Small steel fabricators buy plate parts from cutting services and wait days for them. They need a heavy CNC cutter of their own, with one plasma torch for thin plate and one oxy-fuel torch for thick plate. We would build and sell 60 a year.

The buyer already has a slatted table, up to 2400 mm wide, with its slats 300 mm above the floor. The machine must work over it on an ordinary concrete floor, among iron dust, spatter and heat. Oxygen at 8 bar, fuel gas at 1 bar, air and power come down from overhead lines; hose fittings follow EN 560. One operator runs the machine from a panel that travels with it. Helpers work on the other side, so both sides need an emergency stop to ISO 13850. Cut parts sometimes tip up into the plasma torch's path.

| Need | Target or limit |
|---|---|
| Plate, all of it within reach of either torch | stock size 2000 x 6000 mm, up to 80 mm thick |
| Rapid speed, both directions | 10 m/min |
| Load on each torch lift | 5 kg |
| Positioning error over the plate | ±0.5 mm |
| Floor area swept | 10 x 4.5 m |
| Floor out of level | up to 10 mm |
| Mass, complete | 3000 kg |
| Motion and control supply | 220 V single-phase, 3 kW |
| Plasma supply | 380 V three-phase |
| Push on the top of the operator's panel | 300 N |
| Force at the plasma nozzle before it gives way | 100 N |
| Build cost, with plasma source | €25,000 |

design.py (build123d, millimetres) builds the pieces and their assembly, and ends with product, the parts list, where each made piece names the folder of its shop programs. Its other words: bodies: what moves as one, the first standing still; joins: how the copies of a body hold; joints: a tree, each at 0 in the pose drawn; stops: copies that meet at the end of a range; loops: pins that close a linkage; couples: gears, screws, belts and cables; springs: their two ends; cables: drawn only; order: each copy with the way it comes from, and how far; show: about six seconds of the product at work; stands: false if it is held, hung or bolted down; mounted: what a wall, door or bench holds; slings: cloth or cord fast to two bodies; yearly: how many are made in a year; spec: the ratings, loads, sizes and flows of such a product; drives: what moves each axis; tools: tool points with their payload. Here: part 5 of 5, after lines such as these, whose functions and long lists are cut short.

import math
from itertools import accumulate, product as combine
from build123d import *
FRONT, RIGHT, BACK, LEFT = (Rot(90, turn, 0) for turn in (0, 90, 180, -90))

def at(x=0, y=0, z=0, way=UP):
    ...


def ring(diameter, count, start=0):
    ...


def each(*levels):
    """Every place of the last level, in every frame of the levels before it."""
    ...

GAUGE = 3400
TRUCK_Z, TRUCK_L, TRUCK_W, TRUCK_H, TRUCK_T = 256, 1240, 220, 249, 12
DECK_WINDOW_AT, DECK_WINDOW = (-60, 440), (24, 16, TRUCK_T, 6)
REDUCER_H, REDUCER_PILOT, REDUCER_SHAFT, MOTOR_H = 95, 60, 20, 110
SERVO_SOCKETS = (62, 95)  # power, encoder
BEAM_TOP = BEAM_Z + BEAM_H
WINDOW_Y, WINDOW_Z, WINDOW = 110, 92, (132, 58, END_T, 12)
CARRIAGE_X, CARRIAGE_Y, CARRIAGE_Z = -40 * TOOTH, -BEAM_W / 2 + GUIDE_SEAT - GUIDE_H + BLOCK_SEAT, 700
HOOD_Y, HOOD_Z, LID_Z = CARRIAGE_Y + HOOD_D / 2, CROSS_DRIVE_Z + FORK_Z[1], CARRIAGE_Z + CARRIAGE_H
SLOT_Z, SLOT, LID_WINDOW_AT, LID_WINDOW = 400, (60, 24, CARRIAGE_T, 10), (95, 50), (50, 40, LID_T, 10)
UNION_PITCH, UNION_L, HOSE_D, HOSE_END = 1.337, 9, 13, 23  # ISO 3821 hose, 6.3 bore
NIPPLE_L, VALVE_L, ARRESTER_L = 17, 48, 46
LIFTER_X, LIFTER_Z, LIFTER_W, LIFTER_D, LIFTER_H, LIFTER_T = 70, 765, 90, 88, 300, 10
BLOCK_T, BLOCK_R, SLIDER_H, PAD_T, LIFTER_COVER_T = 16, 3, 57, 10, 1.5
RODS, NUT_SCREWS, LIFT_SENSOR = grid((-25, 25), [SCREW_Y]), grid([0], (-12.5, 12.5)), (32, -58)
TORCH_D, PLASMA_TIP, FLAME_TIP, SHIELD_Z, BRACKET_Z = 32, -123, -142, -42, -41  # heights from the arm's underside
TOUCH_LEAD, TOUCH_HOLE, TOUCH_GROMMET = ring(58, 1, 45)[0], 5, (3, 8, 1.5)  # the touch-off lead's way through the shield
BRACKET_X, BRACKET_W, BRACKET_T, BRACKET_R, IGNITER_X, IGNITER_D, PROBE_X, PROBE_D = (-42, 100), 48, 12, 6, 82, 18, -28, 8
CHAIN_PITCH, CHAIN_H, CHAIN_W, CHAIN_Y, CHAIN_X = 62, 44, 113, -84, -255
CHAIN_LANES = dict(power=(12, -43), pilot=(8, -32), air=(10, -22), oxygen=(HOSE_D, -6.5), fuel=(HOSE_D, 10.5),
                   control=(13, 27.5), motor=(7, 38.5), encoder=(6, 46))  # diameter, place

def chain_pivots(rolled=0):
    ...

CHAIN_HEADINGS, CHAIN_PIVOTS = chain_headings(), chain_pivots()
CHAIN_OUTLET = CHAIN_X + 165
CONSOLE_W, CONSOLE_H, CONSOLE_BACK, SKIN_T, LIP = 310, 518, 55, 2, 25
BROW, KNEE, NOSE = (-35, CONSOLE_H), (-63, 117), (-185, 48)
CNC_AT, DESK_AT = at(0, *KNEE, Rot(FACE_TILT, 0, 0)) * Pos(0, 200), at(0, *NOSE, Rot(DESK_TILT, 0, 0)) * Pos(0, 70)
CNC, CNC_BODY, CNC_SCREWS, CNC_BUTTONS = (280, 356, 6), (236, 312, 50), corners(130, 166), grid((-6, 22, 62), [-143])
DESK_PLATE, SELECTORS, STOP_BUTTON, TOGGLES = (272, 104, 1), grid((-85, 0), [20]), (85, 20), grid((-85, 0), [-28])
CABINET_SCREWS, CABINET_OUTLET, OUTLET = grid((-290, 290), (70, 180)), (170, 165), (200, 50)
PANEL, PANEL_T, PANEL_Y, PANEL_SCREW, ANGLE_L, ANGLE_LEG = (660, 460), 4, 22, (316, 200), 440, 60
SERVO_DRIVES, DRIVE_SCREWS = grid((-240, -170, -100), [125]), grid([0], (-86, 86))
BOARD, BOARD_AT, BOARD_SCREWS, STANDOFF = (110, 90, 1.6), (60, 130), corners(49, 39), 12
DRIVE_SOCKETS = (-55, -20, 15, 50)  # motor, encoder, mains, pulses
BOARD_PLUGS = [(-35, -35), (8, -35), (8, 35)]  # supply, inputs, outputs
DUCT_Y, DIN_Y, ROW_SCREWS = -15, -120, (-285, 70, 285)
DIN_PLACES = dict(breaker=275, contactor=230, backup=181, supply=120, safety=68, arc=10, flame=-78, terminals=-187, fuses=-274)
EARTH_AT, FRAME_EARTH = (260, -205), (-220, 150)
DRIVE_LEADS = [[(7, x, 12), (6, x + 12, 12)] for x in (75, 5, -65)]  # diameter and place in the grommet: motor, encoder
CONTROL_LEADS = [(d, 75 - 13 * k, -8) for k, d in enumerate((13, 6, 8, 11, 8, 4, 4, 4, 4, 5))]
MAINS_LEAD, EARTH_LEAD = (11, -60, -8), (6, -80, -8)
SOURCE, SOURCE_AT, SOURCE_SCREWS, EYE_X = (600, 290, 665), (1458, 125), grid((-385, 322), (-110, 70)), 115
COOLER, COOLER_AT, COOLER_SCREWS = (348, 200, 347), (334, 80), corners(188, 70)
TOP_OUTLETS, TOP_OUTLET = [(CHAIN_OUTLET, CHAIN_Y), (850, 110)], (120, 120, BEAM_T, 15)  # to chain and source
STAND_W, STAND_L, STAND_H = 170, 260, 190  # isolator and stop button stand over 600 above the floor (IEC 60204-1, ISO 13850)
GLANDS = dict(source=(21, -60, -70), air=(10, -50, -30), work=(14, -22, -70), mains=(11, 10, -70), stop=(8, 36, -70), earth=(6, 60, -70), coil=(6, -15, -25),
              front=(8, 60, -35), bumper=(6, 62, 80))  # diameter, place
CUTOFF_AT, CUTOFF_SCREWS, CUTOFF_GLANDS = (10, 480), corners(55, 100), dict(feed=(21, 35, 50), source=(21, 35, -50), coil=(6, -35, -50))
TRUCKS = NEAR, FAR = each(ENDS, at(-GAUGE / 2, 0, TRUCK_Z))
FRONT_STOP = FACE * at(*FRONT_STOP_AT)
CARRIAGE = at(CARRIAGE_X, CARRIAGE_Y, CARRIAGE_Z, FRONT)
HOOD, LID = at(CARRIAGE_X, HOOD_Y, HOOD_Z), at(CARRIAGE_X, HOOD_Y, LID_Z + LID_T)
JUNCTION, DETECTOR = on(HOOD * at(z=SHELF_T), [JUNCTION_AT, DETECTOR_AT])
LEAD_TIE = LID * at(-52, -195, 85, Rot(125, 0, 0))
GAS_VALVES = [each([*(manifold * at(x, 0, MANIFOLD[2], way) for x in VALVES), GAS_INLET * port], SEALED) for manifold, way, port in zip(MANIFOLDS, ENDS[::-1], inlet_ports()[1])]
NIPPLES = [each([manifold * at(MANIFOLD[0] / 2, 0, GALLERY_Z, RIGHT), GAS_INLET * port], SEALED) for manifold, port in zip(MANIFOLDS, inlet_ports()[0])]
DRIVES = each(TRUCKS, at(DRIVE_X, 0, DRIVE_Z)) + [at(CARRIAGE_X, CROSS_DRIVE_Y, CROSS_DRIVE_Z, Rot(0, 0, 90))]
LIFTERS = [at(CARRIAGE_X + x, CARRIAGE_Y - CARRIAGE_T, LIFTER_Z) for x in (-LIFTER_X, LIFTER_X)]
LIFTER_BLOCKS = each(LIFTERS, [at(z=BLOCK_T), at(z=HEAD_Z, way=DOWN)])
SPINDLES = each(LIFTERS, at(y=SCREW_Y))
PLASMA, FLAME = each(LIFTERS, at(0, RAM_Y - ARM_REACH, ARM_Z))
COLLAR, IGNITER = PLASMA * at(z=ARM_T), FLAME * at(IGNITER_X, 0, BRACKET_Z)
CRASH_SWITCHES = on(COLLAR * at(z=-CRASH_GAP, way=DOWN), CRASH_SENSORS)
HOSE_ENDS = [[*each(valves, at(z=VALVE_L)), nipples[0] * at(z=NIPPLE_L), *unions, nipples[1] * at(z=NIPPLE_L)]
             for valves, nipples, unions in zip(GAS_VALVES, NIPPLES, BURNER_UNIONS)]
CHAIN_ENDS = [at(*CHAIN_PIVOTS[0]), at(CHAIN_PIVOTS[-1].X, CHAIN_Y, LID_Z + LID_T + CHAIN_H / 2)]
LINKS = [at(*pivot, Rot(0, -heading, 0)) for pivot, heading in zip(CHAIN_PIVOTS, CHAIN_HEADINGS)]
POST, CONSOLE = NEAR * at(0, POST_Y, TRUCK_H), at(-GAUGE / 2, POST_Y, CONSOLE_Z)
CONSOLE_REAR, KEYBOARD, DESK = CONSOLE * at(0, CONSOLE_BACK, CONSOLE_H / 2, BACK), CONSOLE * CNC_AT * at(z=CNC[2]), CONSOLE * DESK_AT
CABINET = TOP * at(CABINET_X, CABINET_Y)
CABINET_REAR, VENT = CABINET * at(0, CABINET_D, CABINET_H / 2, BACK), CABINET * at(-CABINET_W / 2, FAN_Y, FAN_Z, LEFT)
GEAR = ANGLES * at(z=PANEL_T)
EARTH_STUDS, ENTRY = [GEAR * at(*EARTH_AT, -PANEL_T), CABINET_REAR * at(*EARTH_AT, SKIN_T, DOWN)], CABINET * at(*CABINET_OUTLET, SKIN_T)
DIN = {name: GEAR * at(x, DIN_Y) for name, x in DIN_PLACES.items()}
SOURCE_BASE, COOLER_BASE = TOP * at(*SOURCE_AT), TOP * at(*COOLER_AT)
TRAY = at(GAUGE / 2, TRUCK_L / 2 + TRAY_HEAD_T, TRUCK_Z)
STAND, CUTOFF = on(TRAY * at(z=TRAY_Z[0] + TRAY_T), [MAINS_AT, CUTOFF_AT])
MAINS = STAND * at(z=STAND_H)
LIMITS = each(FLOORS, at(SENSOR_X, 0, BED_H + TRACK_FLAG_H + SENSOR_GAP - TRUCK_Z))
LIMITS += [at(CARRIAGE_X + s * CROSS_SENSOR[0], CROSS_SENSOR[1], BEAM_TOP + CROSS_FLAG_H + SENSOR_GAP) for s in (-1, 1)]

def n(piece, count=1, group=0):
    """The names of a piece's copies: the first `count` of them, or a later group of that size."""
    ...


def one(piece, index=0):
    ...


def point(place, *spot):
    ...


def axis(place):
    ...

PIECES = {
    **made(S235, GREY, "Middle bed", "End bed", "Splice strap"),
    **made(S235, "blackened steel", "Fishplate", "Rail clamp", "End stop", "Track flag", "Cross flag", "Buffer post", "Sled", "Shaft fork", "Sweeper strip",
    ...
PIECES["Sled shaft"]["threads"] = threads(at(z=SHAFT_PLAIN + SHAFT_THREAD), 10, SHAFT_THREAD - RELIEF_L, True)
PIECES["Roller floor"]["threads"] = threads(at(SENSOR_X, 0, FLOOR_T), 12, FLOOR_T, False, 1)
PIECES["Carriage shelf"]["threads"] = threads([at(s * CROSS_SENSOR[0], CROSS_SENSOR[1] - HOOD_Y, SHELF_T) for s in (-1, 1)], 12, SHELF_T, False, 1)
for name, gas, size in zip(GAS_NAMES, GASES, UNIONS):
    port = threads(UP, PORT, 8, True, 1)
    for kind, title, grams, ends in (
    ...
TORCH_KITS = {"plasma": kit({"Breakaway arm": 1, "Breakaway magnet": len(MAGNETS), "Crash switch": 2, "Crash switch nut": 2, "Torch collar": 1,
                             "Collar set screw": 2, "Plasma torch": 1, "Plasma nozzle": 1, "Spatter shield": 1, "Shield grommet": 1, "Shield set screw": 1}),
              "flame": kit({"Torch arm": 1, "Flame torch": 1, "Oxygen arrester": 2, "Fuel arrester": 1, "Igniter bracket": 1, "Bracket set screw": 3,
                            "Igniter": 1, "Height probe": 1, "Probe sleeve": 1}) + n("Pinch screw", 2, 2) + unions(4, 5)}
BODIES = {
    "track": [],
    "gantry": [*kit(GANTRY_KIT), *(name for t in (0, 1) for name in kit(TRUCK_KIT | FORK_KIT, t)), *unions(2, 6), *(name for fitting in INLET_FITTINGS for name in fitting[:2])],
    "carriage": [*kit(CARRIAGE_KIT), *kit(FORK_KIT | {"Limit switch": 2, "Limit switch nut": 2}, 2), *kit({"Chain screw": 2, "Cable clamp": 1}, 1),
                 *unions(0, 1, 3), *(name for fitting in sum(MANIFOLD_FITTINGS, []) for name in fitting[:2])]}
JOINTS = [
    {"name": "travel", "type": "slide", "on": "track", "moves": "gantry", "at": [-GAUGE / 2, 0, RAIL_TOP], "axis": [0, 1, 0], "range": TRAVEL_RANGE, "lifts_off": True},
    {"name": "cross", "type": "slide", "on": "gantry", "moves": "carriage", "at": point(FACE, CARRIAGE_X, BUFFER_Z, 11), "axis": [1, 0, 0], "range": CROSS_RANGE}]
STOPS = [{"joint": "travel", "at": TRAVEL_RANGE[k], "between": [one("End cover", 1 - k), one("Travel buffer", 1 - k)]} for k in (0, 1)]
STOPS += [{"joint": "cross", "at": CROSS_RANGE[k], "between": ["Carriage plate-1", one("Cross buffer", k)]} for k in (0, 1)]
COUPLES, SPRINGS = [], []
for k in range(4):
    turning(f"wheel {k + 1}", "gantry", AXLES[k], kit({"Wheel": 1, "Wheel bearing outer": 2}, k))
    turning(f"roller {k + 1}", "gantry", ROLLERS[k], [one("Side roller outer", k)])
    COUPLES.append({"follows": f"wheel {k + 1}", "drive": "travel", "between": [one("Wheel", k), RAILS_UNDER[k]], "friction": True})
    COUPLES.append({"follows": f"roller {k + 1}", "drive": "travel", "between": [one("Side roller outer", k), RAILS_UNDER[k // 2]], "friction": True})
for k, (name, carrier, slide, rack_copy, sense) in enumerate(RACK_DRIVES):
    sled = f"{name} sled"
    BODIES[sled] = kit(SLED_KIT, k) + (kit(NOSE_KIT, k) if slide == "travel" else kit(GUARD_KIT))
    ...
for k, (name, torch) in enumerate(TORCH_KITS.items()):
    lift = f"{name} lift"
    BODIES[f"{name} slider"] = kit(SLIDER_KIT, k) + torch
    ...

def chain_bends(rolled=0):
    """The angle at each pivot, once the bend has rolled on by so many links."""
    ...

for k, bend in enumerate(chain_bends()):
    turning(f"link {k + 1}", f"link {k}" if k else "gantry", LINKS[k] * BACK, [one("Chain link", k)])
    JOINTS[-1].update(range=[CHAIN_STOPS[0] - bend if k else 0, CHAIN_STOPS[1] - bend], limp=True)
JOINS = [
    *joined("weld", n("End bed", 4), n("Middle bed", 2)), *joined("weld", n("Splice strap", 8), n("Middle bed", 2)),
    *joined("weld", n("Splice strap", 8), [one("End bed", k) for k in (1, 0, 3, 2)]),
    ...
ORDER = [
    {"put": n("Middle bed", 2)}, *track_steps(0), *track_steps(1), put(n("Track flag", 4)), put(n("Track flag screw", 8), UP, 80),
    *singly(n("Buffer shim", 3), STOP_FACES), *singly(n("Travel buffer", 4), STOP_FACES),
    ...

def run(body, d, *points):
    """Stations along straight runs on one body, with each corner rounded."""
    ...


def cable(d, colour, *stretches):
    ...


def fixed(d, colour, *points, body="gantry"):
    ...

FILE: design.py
def wires(count, *points):
    """Single wires, side by side."""
    for k, colour in enumerate(("red", "black", "blue")[:count]):
        fixed(1.6, colour, *[Vector(*p) + Vector(1.3, 1.3, 0) * (k - (count - 1) / 2) for p in points])


def gear(u, v, w):
    return point(GEAR, u, v, w)


def into_beam(lead, height, y, z):
    """From a height in the cabinet, down through the lead's hole in the grommet, to a lane (y, z) in the beam."""
    above = point(ENTRY, *lead[1:], height)
    return [above, (*above[:2], z), (above[0], y, z)]


def from_drive(k, encoder, y, z):
    u, v, w = SERVO_DRIVES[k][0] - 5, SERVO_DRIVES[k][1] + DRIVE_SOCKETS[encoder], 175 + 14 * encoder
    return [gear(u, v, 145), gear(u, v, w), gear(u, -100, w), *into_beam(DRIVE_LEADS[k][encoder], 60, y, z)]


def from_terminal(k, y, z):
    u = -CABINET_OUTLET[0] - CONTROL_LEADS[k][1]
    return [gear(u, DIN_Y - 25, 20), gear(u, DIN_Y - 70, 20), *into_beam(CONTROL_LEADS[k], 73, y, z)]


def to_gland(name, height):
    return [point(MAINS, *GLANDS[name][1:], z) for z in (height, 130)]


def to_cutoff(name, height):
    return [point(CUTOFF, *CUTOFF_GLANDS[name][1:], z) for z in (height, 150)]


def through_chain(lane, before, after):
    """From a lane in the beam, up through its top, along every link, and on over the carriage."""
    d, lane_at = CHAIN_LANES[lane]
    y, (_, lane_y, lane_z), x = CHAIN_Y + lane_at, before[-1], CHAIN_OUTLET + 10
    side = math.copysign(1, before[-1][0] - x)
    rise = [(x + 340 * side, lane_y, lane_z), (x + 150 * side, y, lane_z), (x, y, lane_z), (x, y, CHAIN_PIVOTS[0].Z), point(CHAIN_ENDS[0], 30, lane_at)]
    links = [(f"link {k + 1}", point(link, CHAIN_PITCH / 2, lane_at), axis(link * RIGHT)) for k, link in enumerate(LINKS)]
    return run("gantry", d, *before, *rise) + links + run("carriage", d, point(CHAIN_ENDS[1], 20, lane_at), *after)


def to_junction(k, *points):
    """Through the carriage plate's slot, to the junction box."""
    x, z = CARRIAGE_X - 17 + 5 * k, CARRIAGE_Z + SLOT_Z
    top = point(JUNCTION, -14 + 9 * (k % 4), -38 + 10 * (k // 4), 60)
    return run("carriage", 4, *points, (x, CARRIAGE_Y - 45, z), (x, CARRIAGE_Y + 18, z), (top[0] - 30, CARRIAGE_Y + 18, z + 20 - 6 * k), (*top[:2], top[2] + 30), top)


def down_truck(x, y, z, end):
    """From a lane, down a pedestal and through a partition."""
    return [(x, y, z), (x, y, 570), (x, end * 200, TRUCK_Z + 160), (x, end * 460, TRUCK_Z + 160)]


# Rails
#   380 V three-phase, 63 A: mains box -> source contactor -> plasma source -> torch lead and work lead; the source feeds the cooler with 220 V, 1.2 A.
#   220 V, 16 A: mains box -> breaker -> filter -> 24 V supply, and -> two contactors in series -> three servo drives (2.8 A each, 8.4 A peak).
#   24 V, 10 A: supply -> fuse row -> terminal row. Fuses: CNC and fan 2 A, truck sensors 0.5 A, carriage sensors 0.5 A, stop circuit 1 A,
#   relay board 4 A, shut-off valves and contactor coils 2 A, each height controller 4 A. The cores of the control cables are 0.5 mm2.
#   Earth, 10 mm2: mains box -> stud on the mounting panel -> terminal row, cabinet's back, and a screw through the cabinet's floor into the beam.
#   The site's lines come down from two overhead festoons, gas over the near track, power and air over the far one. Each is towed by its eye
#   on the beam's back, from which its lines hang in mesh grips; they end at the gas inlet and the mains box. Regulators are at the site's taps.
# Loads and inputs; every sheathed cable holds both poles
#   Far, cross and near servo: drives 1, 2 and 3, each by a 4 x 0.75 motor cable and a screened encoder cable; pulses and enable come from the CNC.
#   The drives' alarm contacts (following error, overload) and both crash switches lie in series on the CNC's alarm input: any one halts all axes and the cut.
#   Lift motors (0.9 A, 3 A peak): arc and flame height controller, by the 25-core control cable in the chain and the junction box.
#   Preheat, cutting and fuel valves: relays K1 to K3; pilot valve and ignition coil: K4; all by the same cable.
#   Arc start: K6, by the source's control cable, which brings a fiftieth of the arc voltage back from the source's divider.
#   Lift, crash and cross limit switches: junction box, control cable. Travel limit switches: a cable each to the terminal row;
#   each truck homes on its own front switch, which squares the gantry.
#   Touch-off: a lead from the plasma torch's shield cap to the relay in the junction box, which closes when the cap meets the plate and is cut off
#   while the arc burns; its contact goes by the control cable to the arc height controller, which then lifts the torch to its pierce height.
#   Height probe: its own coaxial cable to the detector in the carriage, whose 0 to 10 V go by a screened pair of the control cable to the controller.
# Stop circuit, ISO 13850
#   The buttons on the desk, the mains box and the beam's face, and the tray's bumper, have two contacts each, in series in the two channels
#   of the safety relay; the beam's button and the bumper are wired through the mains box. The relay's four outputs:
#   1 the relay board's supply (gas valves, igniter, arc start, and by K5 the first contactor); 2 the second contactor, the source contactor and
#   both shut-off valves at the gas inlet; 3 the height controllers' motor supply; 4 the CNC's stop input, which ends the program and clears its outputs.
#   The relay stays off when a button is released or the power returns. Only the reset switch on the desk, in series with the three contactors'
#   mirror contacts, pulls it in again; motion, gas and arc then still wait for the start key.
CABLES = []
for encoder, (kind, colour) in enumerate((("motor", "orange"), ("encoder", "grey"))):
    (d, lane_at), socket_z = CHAIN_LANES[kind], REDUCER_H + SERVO_SOCKETS[encoder]
    for t, drive in enumerate((2, 0)):
        lane, out = (95 - 14 * encoder, 750), point(DRIVES[t], 95 - 18 * encoder, 0, socket_z)
        fixed(d, colour, *from_drive(drive, encoder, *lane), (out[0], *lane), (out[0], lane[0], 630), (out[0], 0, 540), out, point(DRIVES[t], 42, 0, socket_z))
    x, out = CARRIAGE_X + 96 + 12 * encoder, point(DRIVES[2], 70, 0, socket_z)
    cable(d, "black", through_chain(kind, from_drive(1, encoder, 48 - 10 * encoder, 770), [
        (x, CHAIN_Y + lane_at, LID_Z + 35), (x, out[1], LID_Z + 45), (x, *out[1:]), out, point(DRIVES[2], 42, 0, socket_z)]))
cable(CHAIN_LANES["control"][0], "black", through_chain("control", from_terminal(0, 64, 790), [
    point(LID, 92, 178, 24), point(LID, 82, 50, 55), point(LID, 82, 50, -25), point(JUNCTION, 0, 34, 90), point(JUNCTION, 0, 34, 60)]))

# Oxygen and fuel: inlet block, shut-off valves, end window, the beam's front windows, chain, manifolds, valves, arresters
TIPS, END_X = [[point(end, 0, 0, HOSE_END) for end in ends] for ends in HOSE_ENDS], (GAUGE + TRUCK_W) / 2
BIGHT = FLAME * at(-65, -110, 470)  # slack for the lifter's stroke
for g, (gas, colour) in enumerate((("oxygen", "black"), ("fuel", "#4a1c1c"))):
    loop = [("gantry", TIPS[g][2], (-1, 0, 0)), ("gantry", (-END_X - 70 - 45 * g, 370 - 40 * g, 585 + 40 * g), (0, -1, 1))]
    inside = [(-END_X, 68 + 22 * g, 770), (-1620 + 22 * g, 68 + 22 * g, 800), (-1620 + 22 * g, -112 + 16 * g, 810), (-1400, -112 + 16 * g, 810)]
    lane_at = CHAIN_LANES[gas][1]
    cable(HOSE_D, colour, loop, through_chain(gas, inside, [point(CHAIN_ENDS[1], 70 - 25 * g, lane_at)]), [
        ("carriage", point(CHAIN_ENDS[1], 140 - 45 * g, lane_at, 42), (0, 0, 1)), ("carriage", point(CHAIN_ENDS[1], 95 - 45 * g, lane_at - 12, 82), (-1, -0.4, 0)),
        ("carriage", point(HOSE_ENDS[g][3], 0, 48, HOSE_END + 50), (0, -0.1, -1)), ("carriage", TIPS[g][3], (0, -1, 0))])
    for k in (0, 1):
        lane, pilot = 2 * g + k, (g, k) == (1, 1)
        beside = [("flame slider", point(IGNITER, -10, -10, 260), (0.2, 0.2, -1))] * pilot
        cable(HOSE_D, "#b02a28" if g else "black", [
            ("carriage", TIPS[g][k], (0, 0, 1)), ("carriage", point(LID, 62 - 14 * lane, -120 + 40 * k, 136 + 13 * k), (0.2, -1, -0.1)),
            ("flame slider", point(BIGHT, *ring(20, 4, 45)[lane]), (0, 0, -1)), *beside, ("flame slider", TIPS[g][4 + k], (0, 0, -1))])
        coil, x = GAS_VALVES[g][k] * at(0, 34, 24), 92 + 6 * lane
        out = point(coil, 0, 24 - 6 * k)
        fixed(4, "black", point(coil), out, (out[0], HOOD_Y + 20 + 6 * k, out[2]), point(LID, x, 38, 42), point(LID, x, 38, -40),
              point(JUNCTION, 7 * lane - 10, 15, 80), point(JUNCTION, 7 * lane - 10, 15, 60), body="carriage")
DECK_WAY, SHUT_OFF = NEAR * at(*DECK_WINDOW_AT, TRUCK_H), [valves[2] * at(0, 34, 24, BACK) for valves in GAS_VALVES]
fixed(5, "black", *from_terminal(9, 30, 835), *down_truck(-1716, 30, 835, 1)[:3], (-1716, 380, TRUCK_Z + 160), point(DECK_WAY, 0, 0, -70), point(DECK_WAY, 0, 0, 85),
      point(SHUT_OFF[0], 0, 0, 35), point(SHUT_OFF[0]))
fixed(4, "black", point(SHUT_OFF[0], 0, 7), point(SHUT_OFF[0], 0, 7, 20), point(SHUT_OFF[1], 0, 7, 20), point(SHUT_OFF[1], 0, 7))

# Plasma: torch lead, supply, compressed air, work lead, control, cooler
SOCKET_X, PANEL_X = SOURCE[0] / 2 + 15, -SOURCE[0] / 2 - 45
# The torch lead's three hoses lie side by side: water return round the 200 A conductor, water flow round the pilot wire, and air
for lane, (u, v) in zip(("power", "pilot", "air"), ring(13, 3, 180)):
    d, lane_at = CHAIN_LANES[lane]
    cable(d, "black", through_chain(lane, [
        point(SOURCE_BASE, SOCKET_X, u - 70, 220 + v), point(SOURCE_BASE, SOCKET_X + 110 + v, u - 70, 220 + v),
        (END_X + 70 + v, u - WINDOW_Y, 782 - v), (1500, u - WINDOW_Y, 782 - v)], [point(CHAIN_ENDS[1], 45, lane_at)]), [
        ("carriage", point(LID, 95 + u, 75 + v, 75), (0, -0.6, 1)), ("carriage", point(LID, 10 + u, 20, 105 + v), (-1, -0.6, 0.1)),
        ("carriage", point(LID, u - 40, -80, 112 + v), (-0.2, -1, 0)), ("carriage", point(LEAD_TIE, u, v), axis(LEAD_TIE)),
        ("plasma slider", point(PLASMA, u, -25 - v, PLASMA_TIP + 590), (0, 0, -1)), ("plasma slider", point(PLASMA, u, -v, PLASMA_TIP + 380), (0, 0, -1))])
cable(5, "white", [("carriage", point(turn, 15), axis(turn * BACK)) for turn in (LEAD_TIE * at(z=1.3 * (k - 4), way=Rot(0, 0, 90 * k)) for k in range(9))])  # the tie round them
fixed(21, "black", *to_gland("source", 230)[::-1], *to_cutoff("feed", 230 + STAND_H))
fixed(6, "yellow", *to_gland("coil", 170)[::-1], *to_cutoff("coil", 310))
cable(21, "black", run("gantry", 21, *to_cutoff("source", 380)[::-1], (1700, 330, 920), (1150, 300, 930)), [
    ("gantry", point(SOURCE_BASE, PANEL_X - 130, 150, 330), (0, 0, 1)), ("gantry", point(SOURCE_BASE, PANEL_X - 55, 115, 565), (1, 0, 0.5))])
cable(10, "black", run("gantry", 10, *to_gland("air", 450)[::-1], (1700, 360, 945), (1150, 330, 955)), [
    ("gantry", point(SOURCE_BASE, PANEL_X - 75, 110, 340), (0, -0.2, 1)), ("gantry", point(SOURCE_BASE, PANEL_X - 30, 60, 590), (1, 0, 1))])
fixed(14, "black", point(SOURCE_BASE, SOCKET_X, 70, 220), point(SOURCE_BASE, SOCKET_X + 110, 70, 220), *to_gland("work", 330))
fixed(6, "grey", *from_terminal(1, 125, 790), (TOP_OUTLETS[1][0], 125, 790), (TOP_OUTLETS[1][0], 125, 930), point(SOURCE_BASE, PANEL_X, 10, 40))
for k, z in enumerate((215, 245)):
    cable(8, "red", [("gantry", point(COOLER_BASE, COOLER[0] / 2 + 15, -60, z), (1, 0, 0)), ("gantry", (800, 130, BEAM_TOP + 60 + 50 * k), (1, 0.4, 0)),
                     ("gantry", point(SOURCE_BASE, PANEL_X, 110, 130 + 55 * k), (1, 0, 0))])
fixed(7, "black", point(COOLER_BASE, COOLER[0] / 2, 40, 30), point(COOLER_BASE, 300, 40, 30), point(SOURCE_BASE, PANEL_X - 380, 110, 10), point(SOURCE_BASE, PANEL_X, 110, 60))

# Mains, stop circuit, console and travel limits
fixed(11, "black", gear(DIN_PLACES["breaker"], DIN_Y - 41, 30), gear(DIN_PLACES["breaker"], -215, 60), *into_beam(MAINS_LEAD, 80, 150, 805), (END_X - 200, 150, 805),
      (END_X - 80, 130, 782), (END_X + 150, 130, 782), *to_gland("mains", 300))
fixed(6, "green", *to_gland("earth", 300)[::-1], (END_X + 200, 146, 795), (END_X - 60, 146, 795), (END_X - 200, 175, 800),
      *into_beam(EARTH_LEAD, 45, 175, 800)[::-1], gear(*EARTH_AT, 100), point(EARTH_STUDS[0], 0, 0, 16))
fixed(8, "yellow", *from_terminal(2, 165, 775), (END_X + 180, 160, 775), *to_gland("stop", 300))
fixed(8, "yellow", point(FRONT_STOP), point(FRONT_STOP, 0, 0, -60), (GAUGE / 2, 60, 820), (END_X - 60, 60, 785), (END_X + 225, 60, 785), *to_gland("front", 340))
fixed(6, "yellow", *(point(TRAY, *spot) for spot in ((330, 789, 225), (330, 789, 262), (340, 280, 262), (340, 280, 433))), *to_gland("bumper", 190))
CNC_REAR, DESK_REAR = CONSOLE * CNC_AT * at(0, -110, -CNC_BODY[2] - 6), DESK * at(z=DESK_PLATE[2] - 42)
fixed(11, "grey", *from_terminal(3, 60, 835), *down_truck(-1690, 60, 835, -1), point(POST, 10, 0, -89), point(CONSOLE, 10, 0, 50),
      point(CNC_REAR, 30, -70, -35), point(CNC_REAR, 30, 0, -35), point(CNC_REAR, 30))
fixed(8, "yellow", *from_terminal(4, 45, 835), *down_truck(-1704, 45, 835, -1), point(POST, -4, -8, -89), point(CONSOLE, -4, -8, 25),
      point(DESK_REAR, *STOP_BUTTON, -25), point(DESK_REAR, *STOP_BUTTON))
wires(2, *(point(DESK_REAR, *spot, z) for spot, z in ((SELECTORS[1], 0), (SELECTORS[1], -15), (STOP_BUTTON, -15), (STOP_BUTTON, 0))))  # the stop cable's reset pair
for k, spot in enumerate([(*SELECTORS[0], 0)] + [(*s, 25) for s in TOGGLES]):
    wires(3 if k else 2, point(DESK_REAR, *spot), point(DESK_REAR, *spot[:2], spot[2] - 20), point(CNC_REAR, 6 * k - 40, -150, -20), point(CNC_REAR, 6 * k - 40, 0, -20), point(CNC_REAR, 6 * k - 40))
for k, (x, end) in enumerate(((-1680, -1), (-1680, 1), (1680, 1), (1680, -1))):
    y = 84 + 7 * k
    fixed(4, "grey", *from_terminal(5 + k, y, 825), *down_truck(x, y, 825, end), point(LIMITS[k], 0, 0, 180), point(LIMITS[k], 0, 0, 86))

# Carriage: motors, switches, igniter, probe
for k, lifter in enumerate(LIFTERS):
    gap = CARRIAGE_X - 6 + 12 * k
    lower, upper = (LIFTER_BLOCKS[2 * k + e] * at(*LIFT_SENSOR, PAD_T - 38) for e in (0, 1))
    cable(4, "red", to_junction(7 * k, point(SPINDLES[k], 0, 0, LIFTER_H + 66), point(SPINDLES[k], 0, 0, LIFTER_H + 82), (gap, CARRIAGE_Y - 75, LID_Z - 5)))
    cable(3, "black", to_junction(1 + 5 * k, point(upper), point(upper, 0, 0, -45), (gap, CARRIAGE_Y - 80, LIFTER_Z + LIFTER_H + 25)))
    cable(3, "black", to_junction(2 + 3 * k, point(lower), point(lower, 0, 0, -20), point(lower, 0, 39, -20), (gap, CARRIAGE_Y - 35, LIFTER_Z - 32), (gap, CARRIAGE_Y - 60, LIFTER_Z + LIFTER_H)))
    fixed(4, "grey", point(LIMITS[4 + k], 0, 0, 86), point(LIMITS[4 + k], 0, 0, 150), point(JUNCTION, 28 * k - 14, 40, 89), point(JUNCTION, 28 * k - 14, 40, 60), body="carriage")
SLOT_FRONT, CRASH_TAILS = (CARRIAGE_X, CARRIAGE_Y - 110, CARRIAGE_Z + 410), each(CRASH_SWITCHES, at(z=36))
fixed(3, "black", point(CRASH_TAILS[0]), point(CRASH_TAILS[0], 0, 0, 11), point(CRASH_TAILS[0], 0, 36, 5), point(CRASH_TAILS[1], 0, 36, 5),
      point(CRASH_TAILS[1], 0, 0, 11), point(CRASH_TAILS[1]), body="plasma slider")
cable(3, "black", run("plasma slider", 3, point(CRASH_TAILS[1]), point(CRASH_TAILS[1], 0, 0, 11), point(PLASMA, 50, 14, -28), point(PLASMA, 50, 14, 60)),
      [("plasma slider", point(PLASMA, 30, -45, PLASMA_TIP + 590), (0, 0, 1))], to_junction(3, SLOT_FRONT))
cable(2.5, "black", run("plasma slider", 2.5, point(PLASMA, *ring(29, 1, 45)[0], PLASMA_TIP + 24), point(PLASMA, *TOUCH_LEAD, PLASMA_TIP + 45),
                        point(PLASMA, *TOUCH_LEAD, -16), point(PLASMA, 50, 22, -16), point(PLASMA, 50, 22, 60)),
      [("plasma slider", point(PLASMA, 30, -39, PLASMA_TIP + 590), (0, 0, 1))], to_junction(8, SLOT_FRONT))  # touch-off
cable(4, "black", run("flame slider", 4, point(IGNITER, 0, 31, -4), point(IGNITER, 0, 31, 70)),
      [("flame slider", point(IGNITER, 0, -24, 230), (0, 0, 1)), ("flame slider", point(BIGHT, 25, -10), (0, 0, 1))], to_junction(4, SLOT_FRONT))
cable(4, "black", [("flame slider", point(FLAME, PROBE_X, y, BRACKET_Z + z), (0, 0, 1)) for y, z in ((0, 35), (-24, 135))], [("flame slider", point(BIGHT, -25, -10), (0, 0, 1))],
      run("carriage", 4, SLOT_FRONT, *(point(CARRIAGE, -22, SLOT_Z, z) for z in (45, -18)), point(DETECTOR, 0, -30, 115), point(DETECTOR, 0, -30, 60)))
fixed(4, "grey", point(DETECTOR, 0, 30, 60), point(DETECTOR, 0, 30, 110), point(HOOD, 0, 70, 122), point(JUNCTION, -14, 26, 110), point(JUNCTION, -14, 26, 60), body="carriage")

# Cabinet: from the top of each rail device through the duct
for k, (colour, (u0, v0), (u1, v1)) in enumerate((
        ("brown", (284, -79), (240, 67)), ("brown", (240, -81), (220, 67)), ("brown", (140, -58), (220, 67)), ("red", (100, -58), (-289, -90)),
        ("blue", (0, -65), (-160, -95)), ("blue", (-80, -65), (-180, -95)), ("red", (-259, -90), (-220, -95)), ("yellow", (68, -70), (-140, -95)))):
    v, w = DUCT_Y - 14 + 4 * k, 15 + 2.5 * k
    fixed(4, colour, gear(u0, v0, w), gear(u0, v, w), gear(u1, v, w), gear(u1, v1, w))
fixed(6, "brown", *(point(DIN[name], u, -33, w) for name, u, w in (("contactor", -6, 75), ("contactor", -6, 105), ("backup", 6, 105), ("backup", 6, 75))))
for k, (u, v) in enumerate(SERVO_DRIVES):
    fixed(6, "brown", gear(164 + 11 * k, -87, 75), gear(164 + 11 * k, -87, 202), gear(164 + 11 * k, 15 - 9 * k, 202), gear(u - 5, 15 - 9 * k, 202),
          gear(u - 5, v + DRIVE_SOCKETS[2], 202), gear(u - 5, v + DRIVE_SOCKETS[2], 145))
    fixed(5, "grey", gear(-225 + 12 * k, -101, 35), gear(-225 + 12 * k, -101, 213), gear(u - 5, v + DRIVE_SOCKETS[3], 213), gear(u - 5, v + DRIVE_SOCKETS[3], 145))
BOARD_TOP = STANDOFF - PANEL_T + BOARD[2]
for k, (x, y) in enumerate(BOARD_PLUGS):
    u, v = BOARD_AT[0] + x, BOARD_AT[1] + y
    fixed(5, "blue", gear(-160 + 6 * k, -101, 35), gear(-160 + 6 * k, -101, 90 + 7 * k), gear(-40, 10, 90 + 7 * k), gear(u, v, 90 + 7 * k), gear(u, v, BOARD_TOP))
fixed(4, "yellow", gear(-141, -139, 35), gear(-141, -139, 128), gear(247, -153, 128), gear(247, -153, 75))
fixed(4, "green", gear(-147, -139, 35), gear(-147, -139, 60), gear(-130, EARTH_AT[1], 60), gear(*EARTH_AT, 40), point(EARTH_STUDS[0], 0, 0, 16))
fixed(4, "green", point(EARTH_STUDS[0], 0, 0, 16), gear(*EARTH_AT, 50), point(CABINET, *FRAME_EARTH, 45), point(CABINET, *FRAME_EARTH, SKIN_T + 6))
fixed(4, "green", point(EARTH_STUDS[0], 0, 0, 16), gear(*EARTH_AT, 130), gear(310, 60, 190), point(EARTH_STUDS[1], 0, 0, 45), point(EARTH_STUDS[1], 0, 0, 16))
fixed(4, "yellow", point(DIN["safety"], 3, -44, 100), point(DIN["safety"], 3, -44, 135), point(DIN["backup"], -17, -33, 135), point(DIN["backup"], -17, -33, 75))
wires(2, gear(-200, -95, 33), gear(-200, DUCT_Y, 35), gear(330, DUCT_Y, 35), point(VENT, 0, -120, -15), point(VENT, 0, -40, -15))


def cut_to(rolled, travel, seconds=0.05):
    bends = {f"link {k + 1}": round(now - drawn, 6) for k, (now, drawn) in enumerate(zip(chain_bends(rolled), chain_bends()))}
    return {"move": {"cross": chain_pivots(rolled)[-1].X - CHAIN_PIVOTS[-1].X, "travel": travel, **bends}, "seconds": seconds, "steady": True}


def over_plate(torch, tip, height):
    """The lift that holds a torch's tip so high above the plate."""
    return PLATE_TOP + height - point(torch, 0, 0, tip)[2]


PLATE_TOP, PIERCE_HEIGHT, ARC_HEIGHT, FLAME_HEIGHT = 300, 12, 4, 8  # the plate lies on a table of its own
SHOW = [
    *({"move": {"plasma lift": over_plate(PLASMA, PLASMA_TIP, height)}, "seconds": seconds} for height, seconds in ((0, 0.6), (PIERCE_HEIGHT, 0.3), (ARC_HEIGHT, 0.2))),
    *(cut_to(k / 4, 0) for k in range(1, 41)), cut_to(10, 900, 1),
    {"move": {"plasma lift": 0, "flame lift": over_plate(FLAME, FLAME_TIP, FLAME_HEIGHT)}, "seconds": 0.6},
    *(cut_to(k / 4, 22.5 * k) for k in range(39, -1, -1)), {"move": {"flame lift": 0}, "seconds": 0.5}]
RACK_FORCE = 1700  # N: 1.27 N m x 30 x 0.9 on a pinion of 20 mm radius; the servo drives' torque limit is set to twice this

product = {
    "name": "Heavy gantry CNC plasma and flame cutter",
    "yearly": 60,
    "pieces": PIECES, "bodies": BODIES, "joins": JOINS, "joints": JOINTS, "stops": STOPS, "couples": COUPLES, "springs": SPRINGS,
    # The moving end is a pivoting bracket; the last link meets it at about 20 degrees at the near end of the beam.
    "loops": [{"between": [f"link {len(LINKS)}", "carriage"], "at": point(CHAIN_ENDS[1]), "axis": [0, 1, 0]}],
    "slings": [[one("Ram bellows", k), "carriage", f"{name} slider"] for k, name in enumerate(TORCH_KITS)],
    "drives": [
        {"joint": "travel", "by": ["Servo stator-1", "Servo rotor-1"], "rated": RACK_FORCE, "peak": 2 * RACK_FORCE, "speed": 167},
        {"joint": "travel", "by": ["Servo stator-2", "Servo rotor-2"], "rated": RACK_FORCE, "peak": 2 * RACK_FORCE, "speed": 167},
        {"joint": "cross", "by": ["Servo stator-3", "Servo rotor-3"], "rated": RACK_FORCE, "peak": 2 * RACK_FORCE, "speed": 167},
        # 0.38 N m on a lead of 3 at 30% efficiency
        *({"joint": f"{name} lift", "by": [one("Lift motor", k), one("Lift motor shaft", k)], "rated": 240, "peak": 480, "speed": 25} for k, name in enumerate(TORCH_KITS))],
    "tools": [{"on": "Plasma nozzle-1", "at": point(PLASMA, 0, 0, PLASMA_TIP), "payload_kg": 5}, {"on": "Flame torch-1", "at": point(FLAME, 0, 0, FLAME_TIP), "payload_kg": 5}],
    "cables": CABLES,
    "order": ORDER,
    "show": SHOW,
    "stands": False, "mounted": n("Middle bed", 2) + n("End bed", 4),  # by M12 floor anchors, which aren't drawn
    # Volts and watts are those of motion and control; the source has its own 380 V. The valves' passages are drawn open
    "spec": {"grams": 3000000, "size": [3880, 8000, None], "volts": 220, "watts": 3000, "hot": {"Igniter-1": 200},
             "loads": [{"on": "Console skin-1", "newtons": 300, "way": [0, 1, 0], "at": point(CONSOLE, 0, *BROW)}],
             "flows": [{"of": gas, "bar": bar, "in": point(NIPPLES[g][k // 2], 0, 0, NIPPLE_L - 3), "out": point(GAS_VALVES[g][k], 0, 0, VALVE_L - 3), "bore": 4}
                       for g, (gas, bar) in enumerate((("oxygen", 8), ("propane", 1))) for k in range(3)]},
}
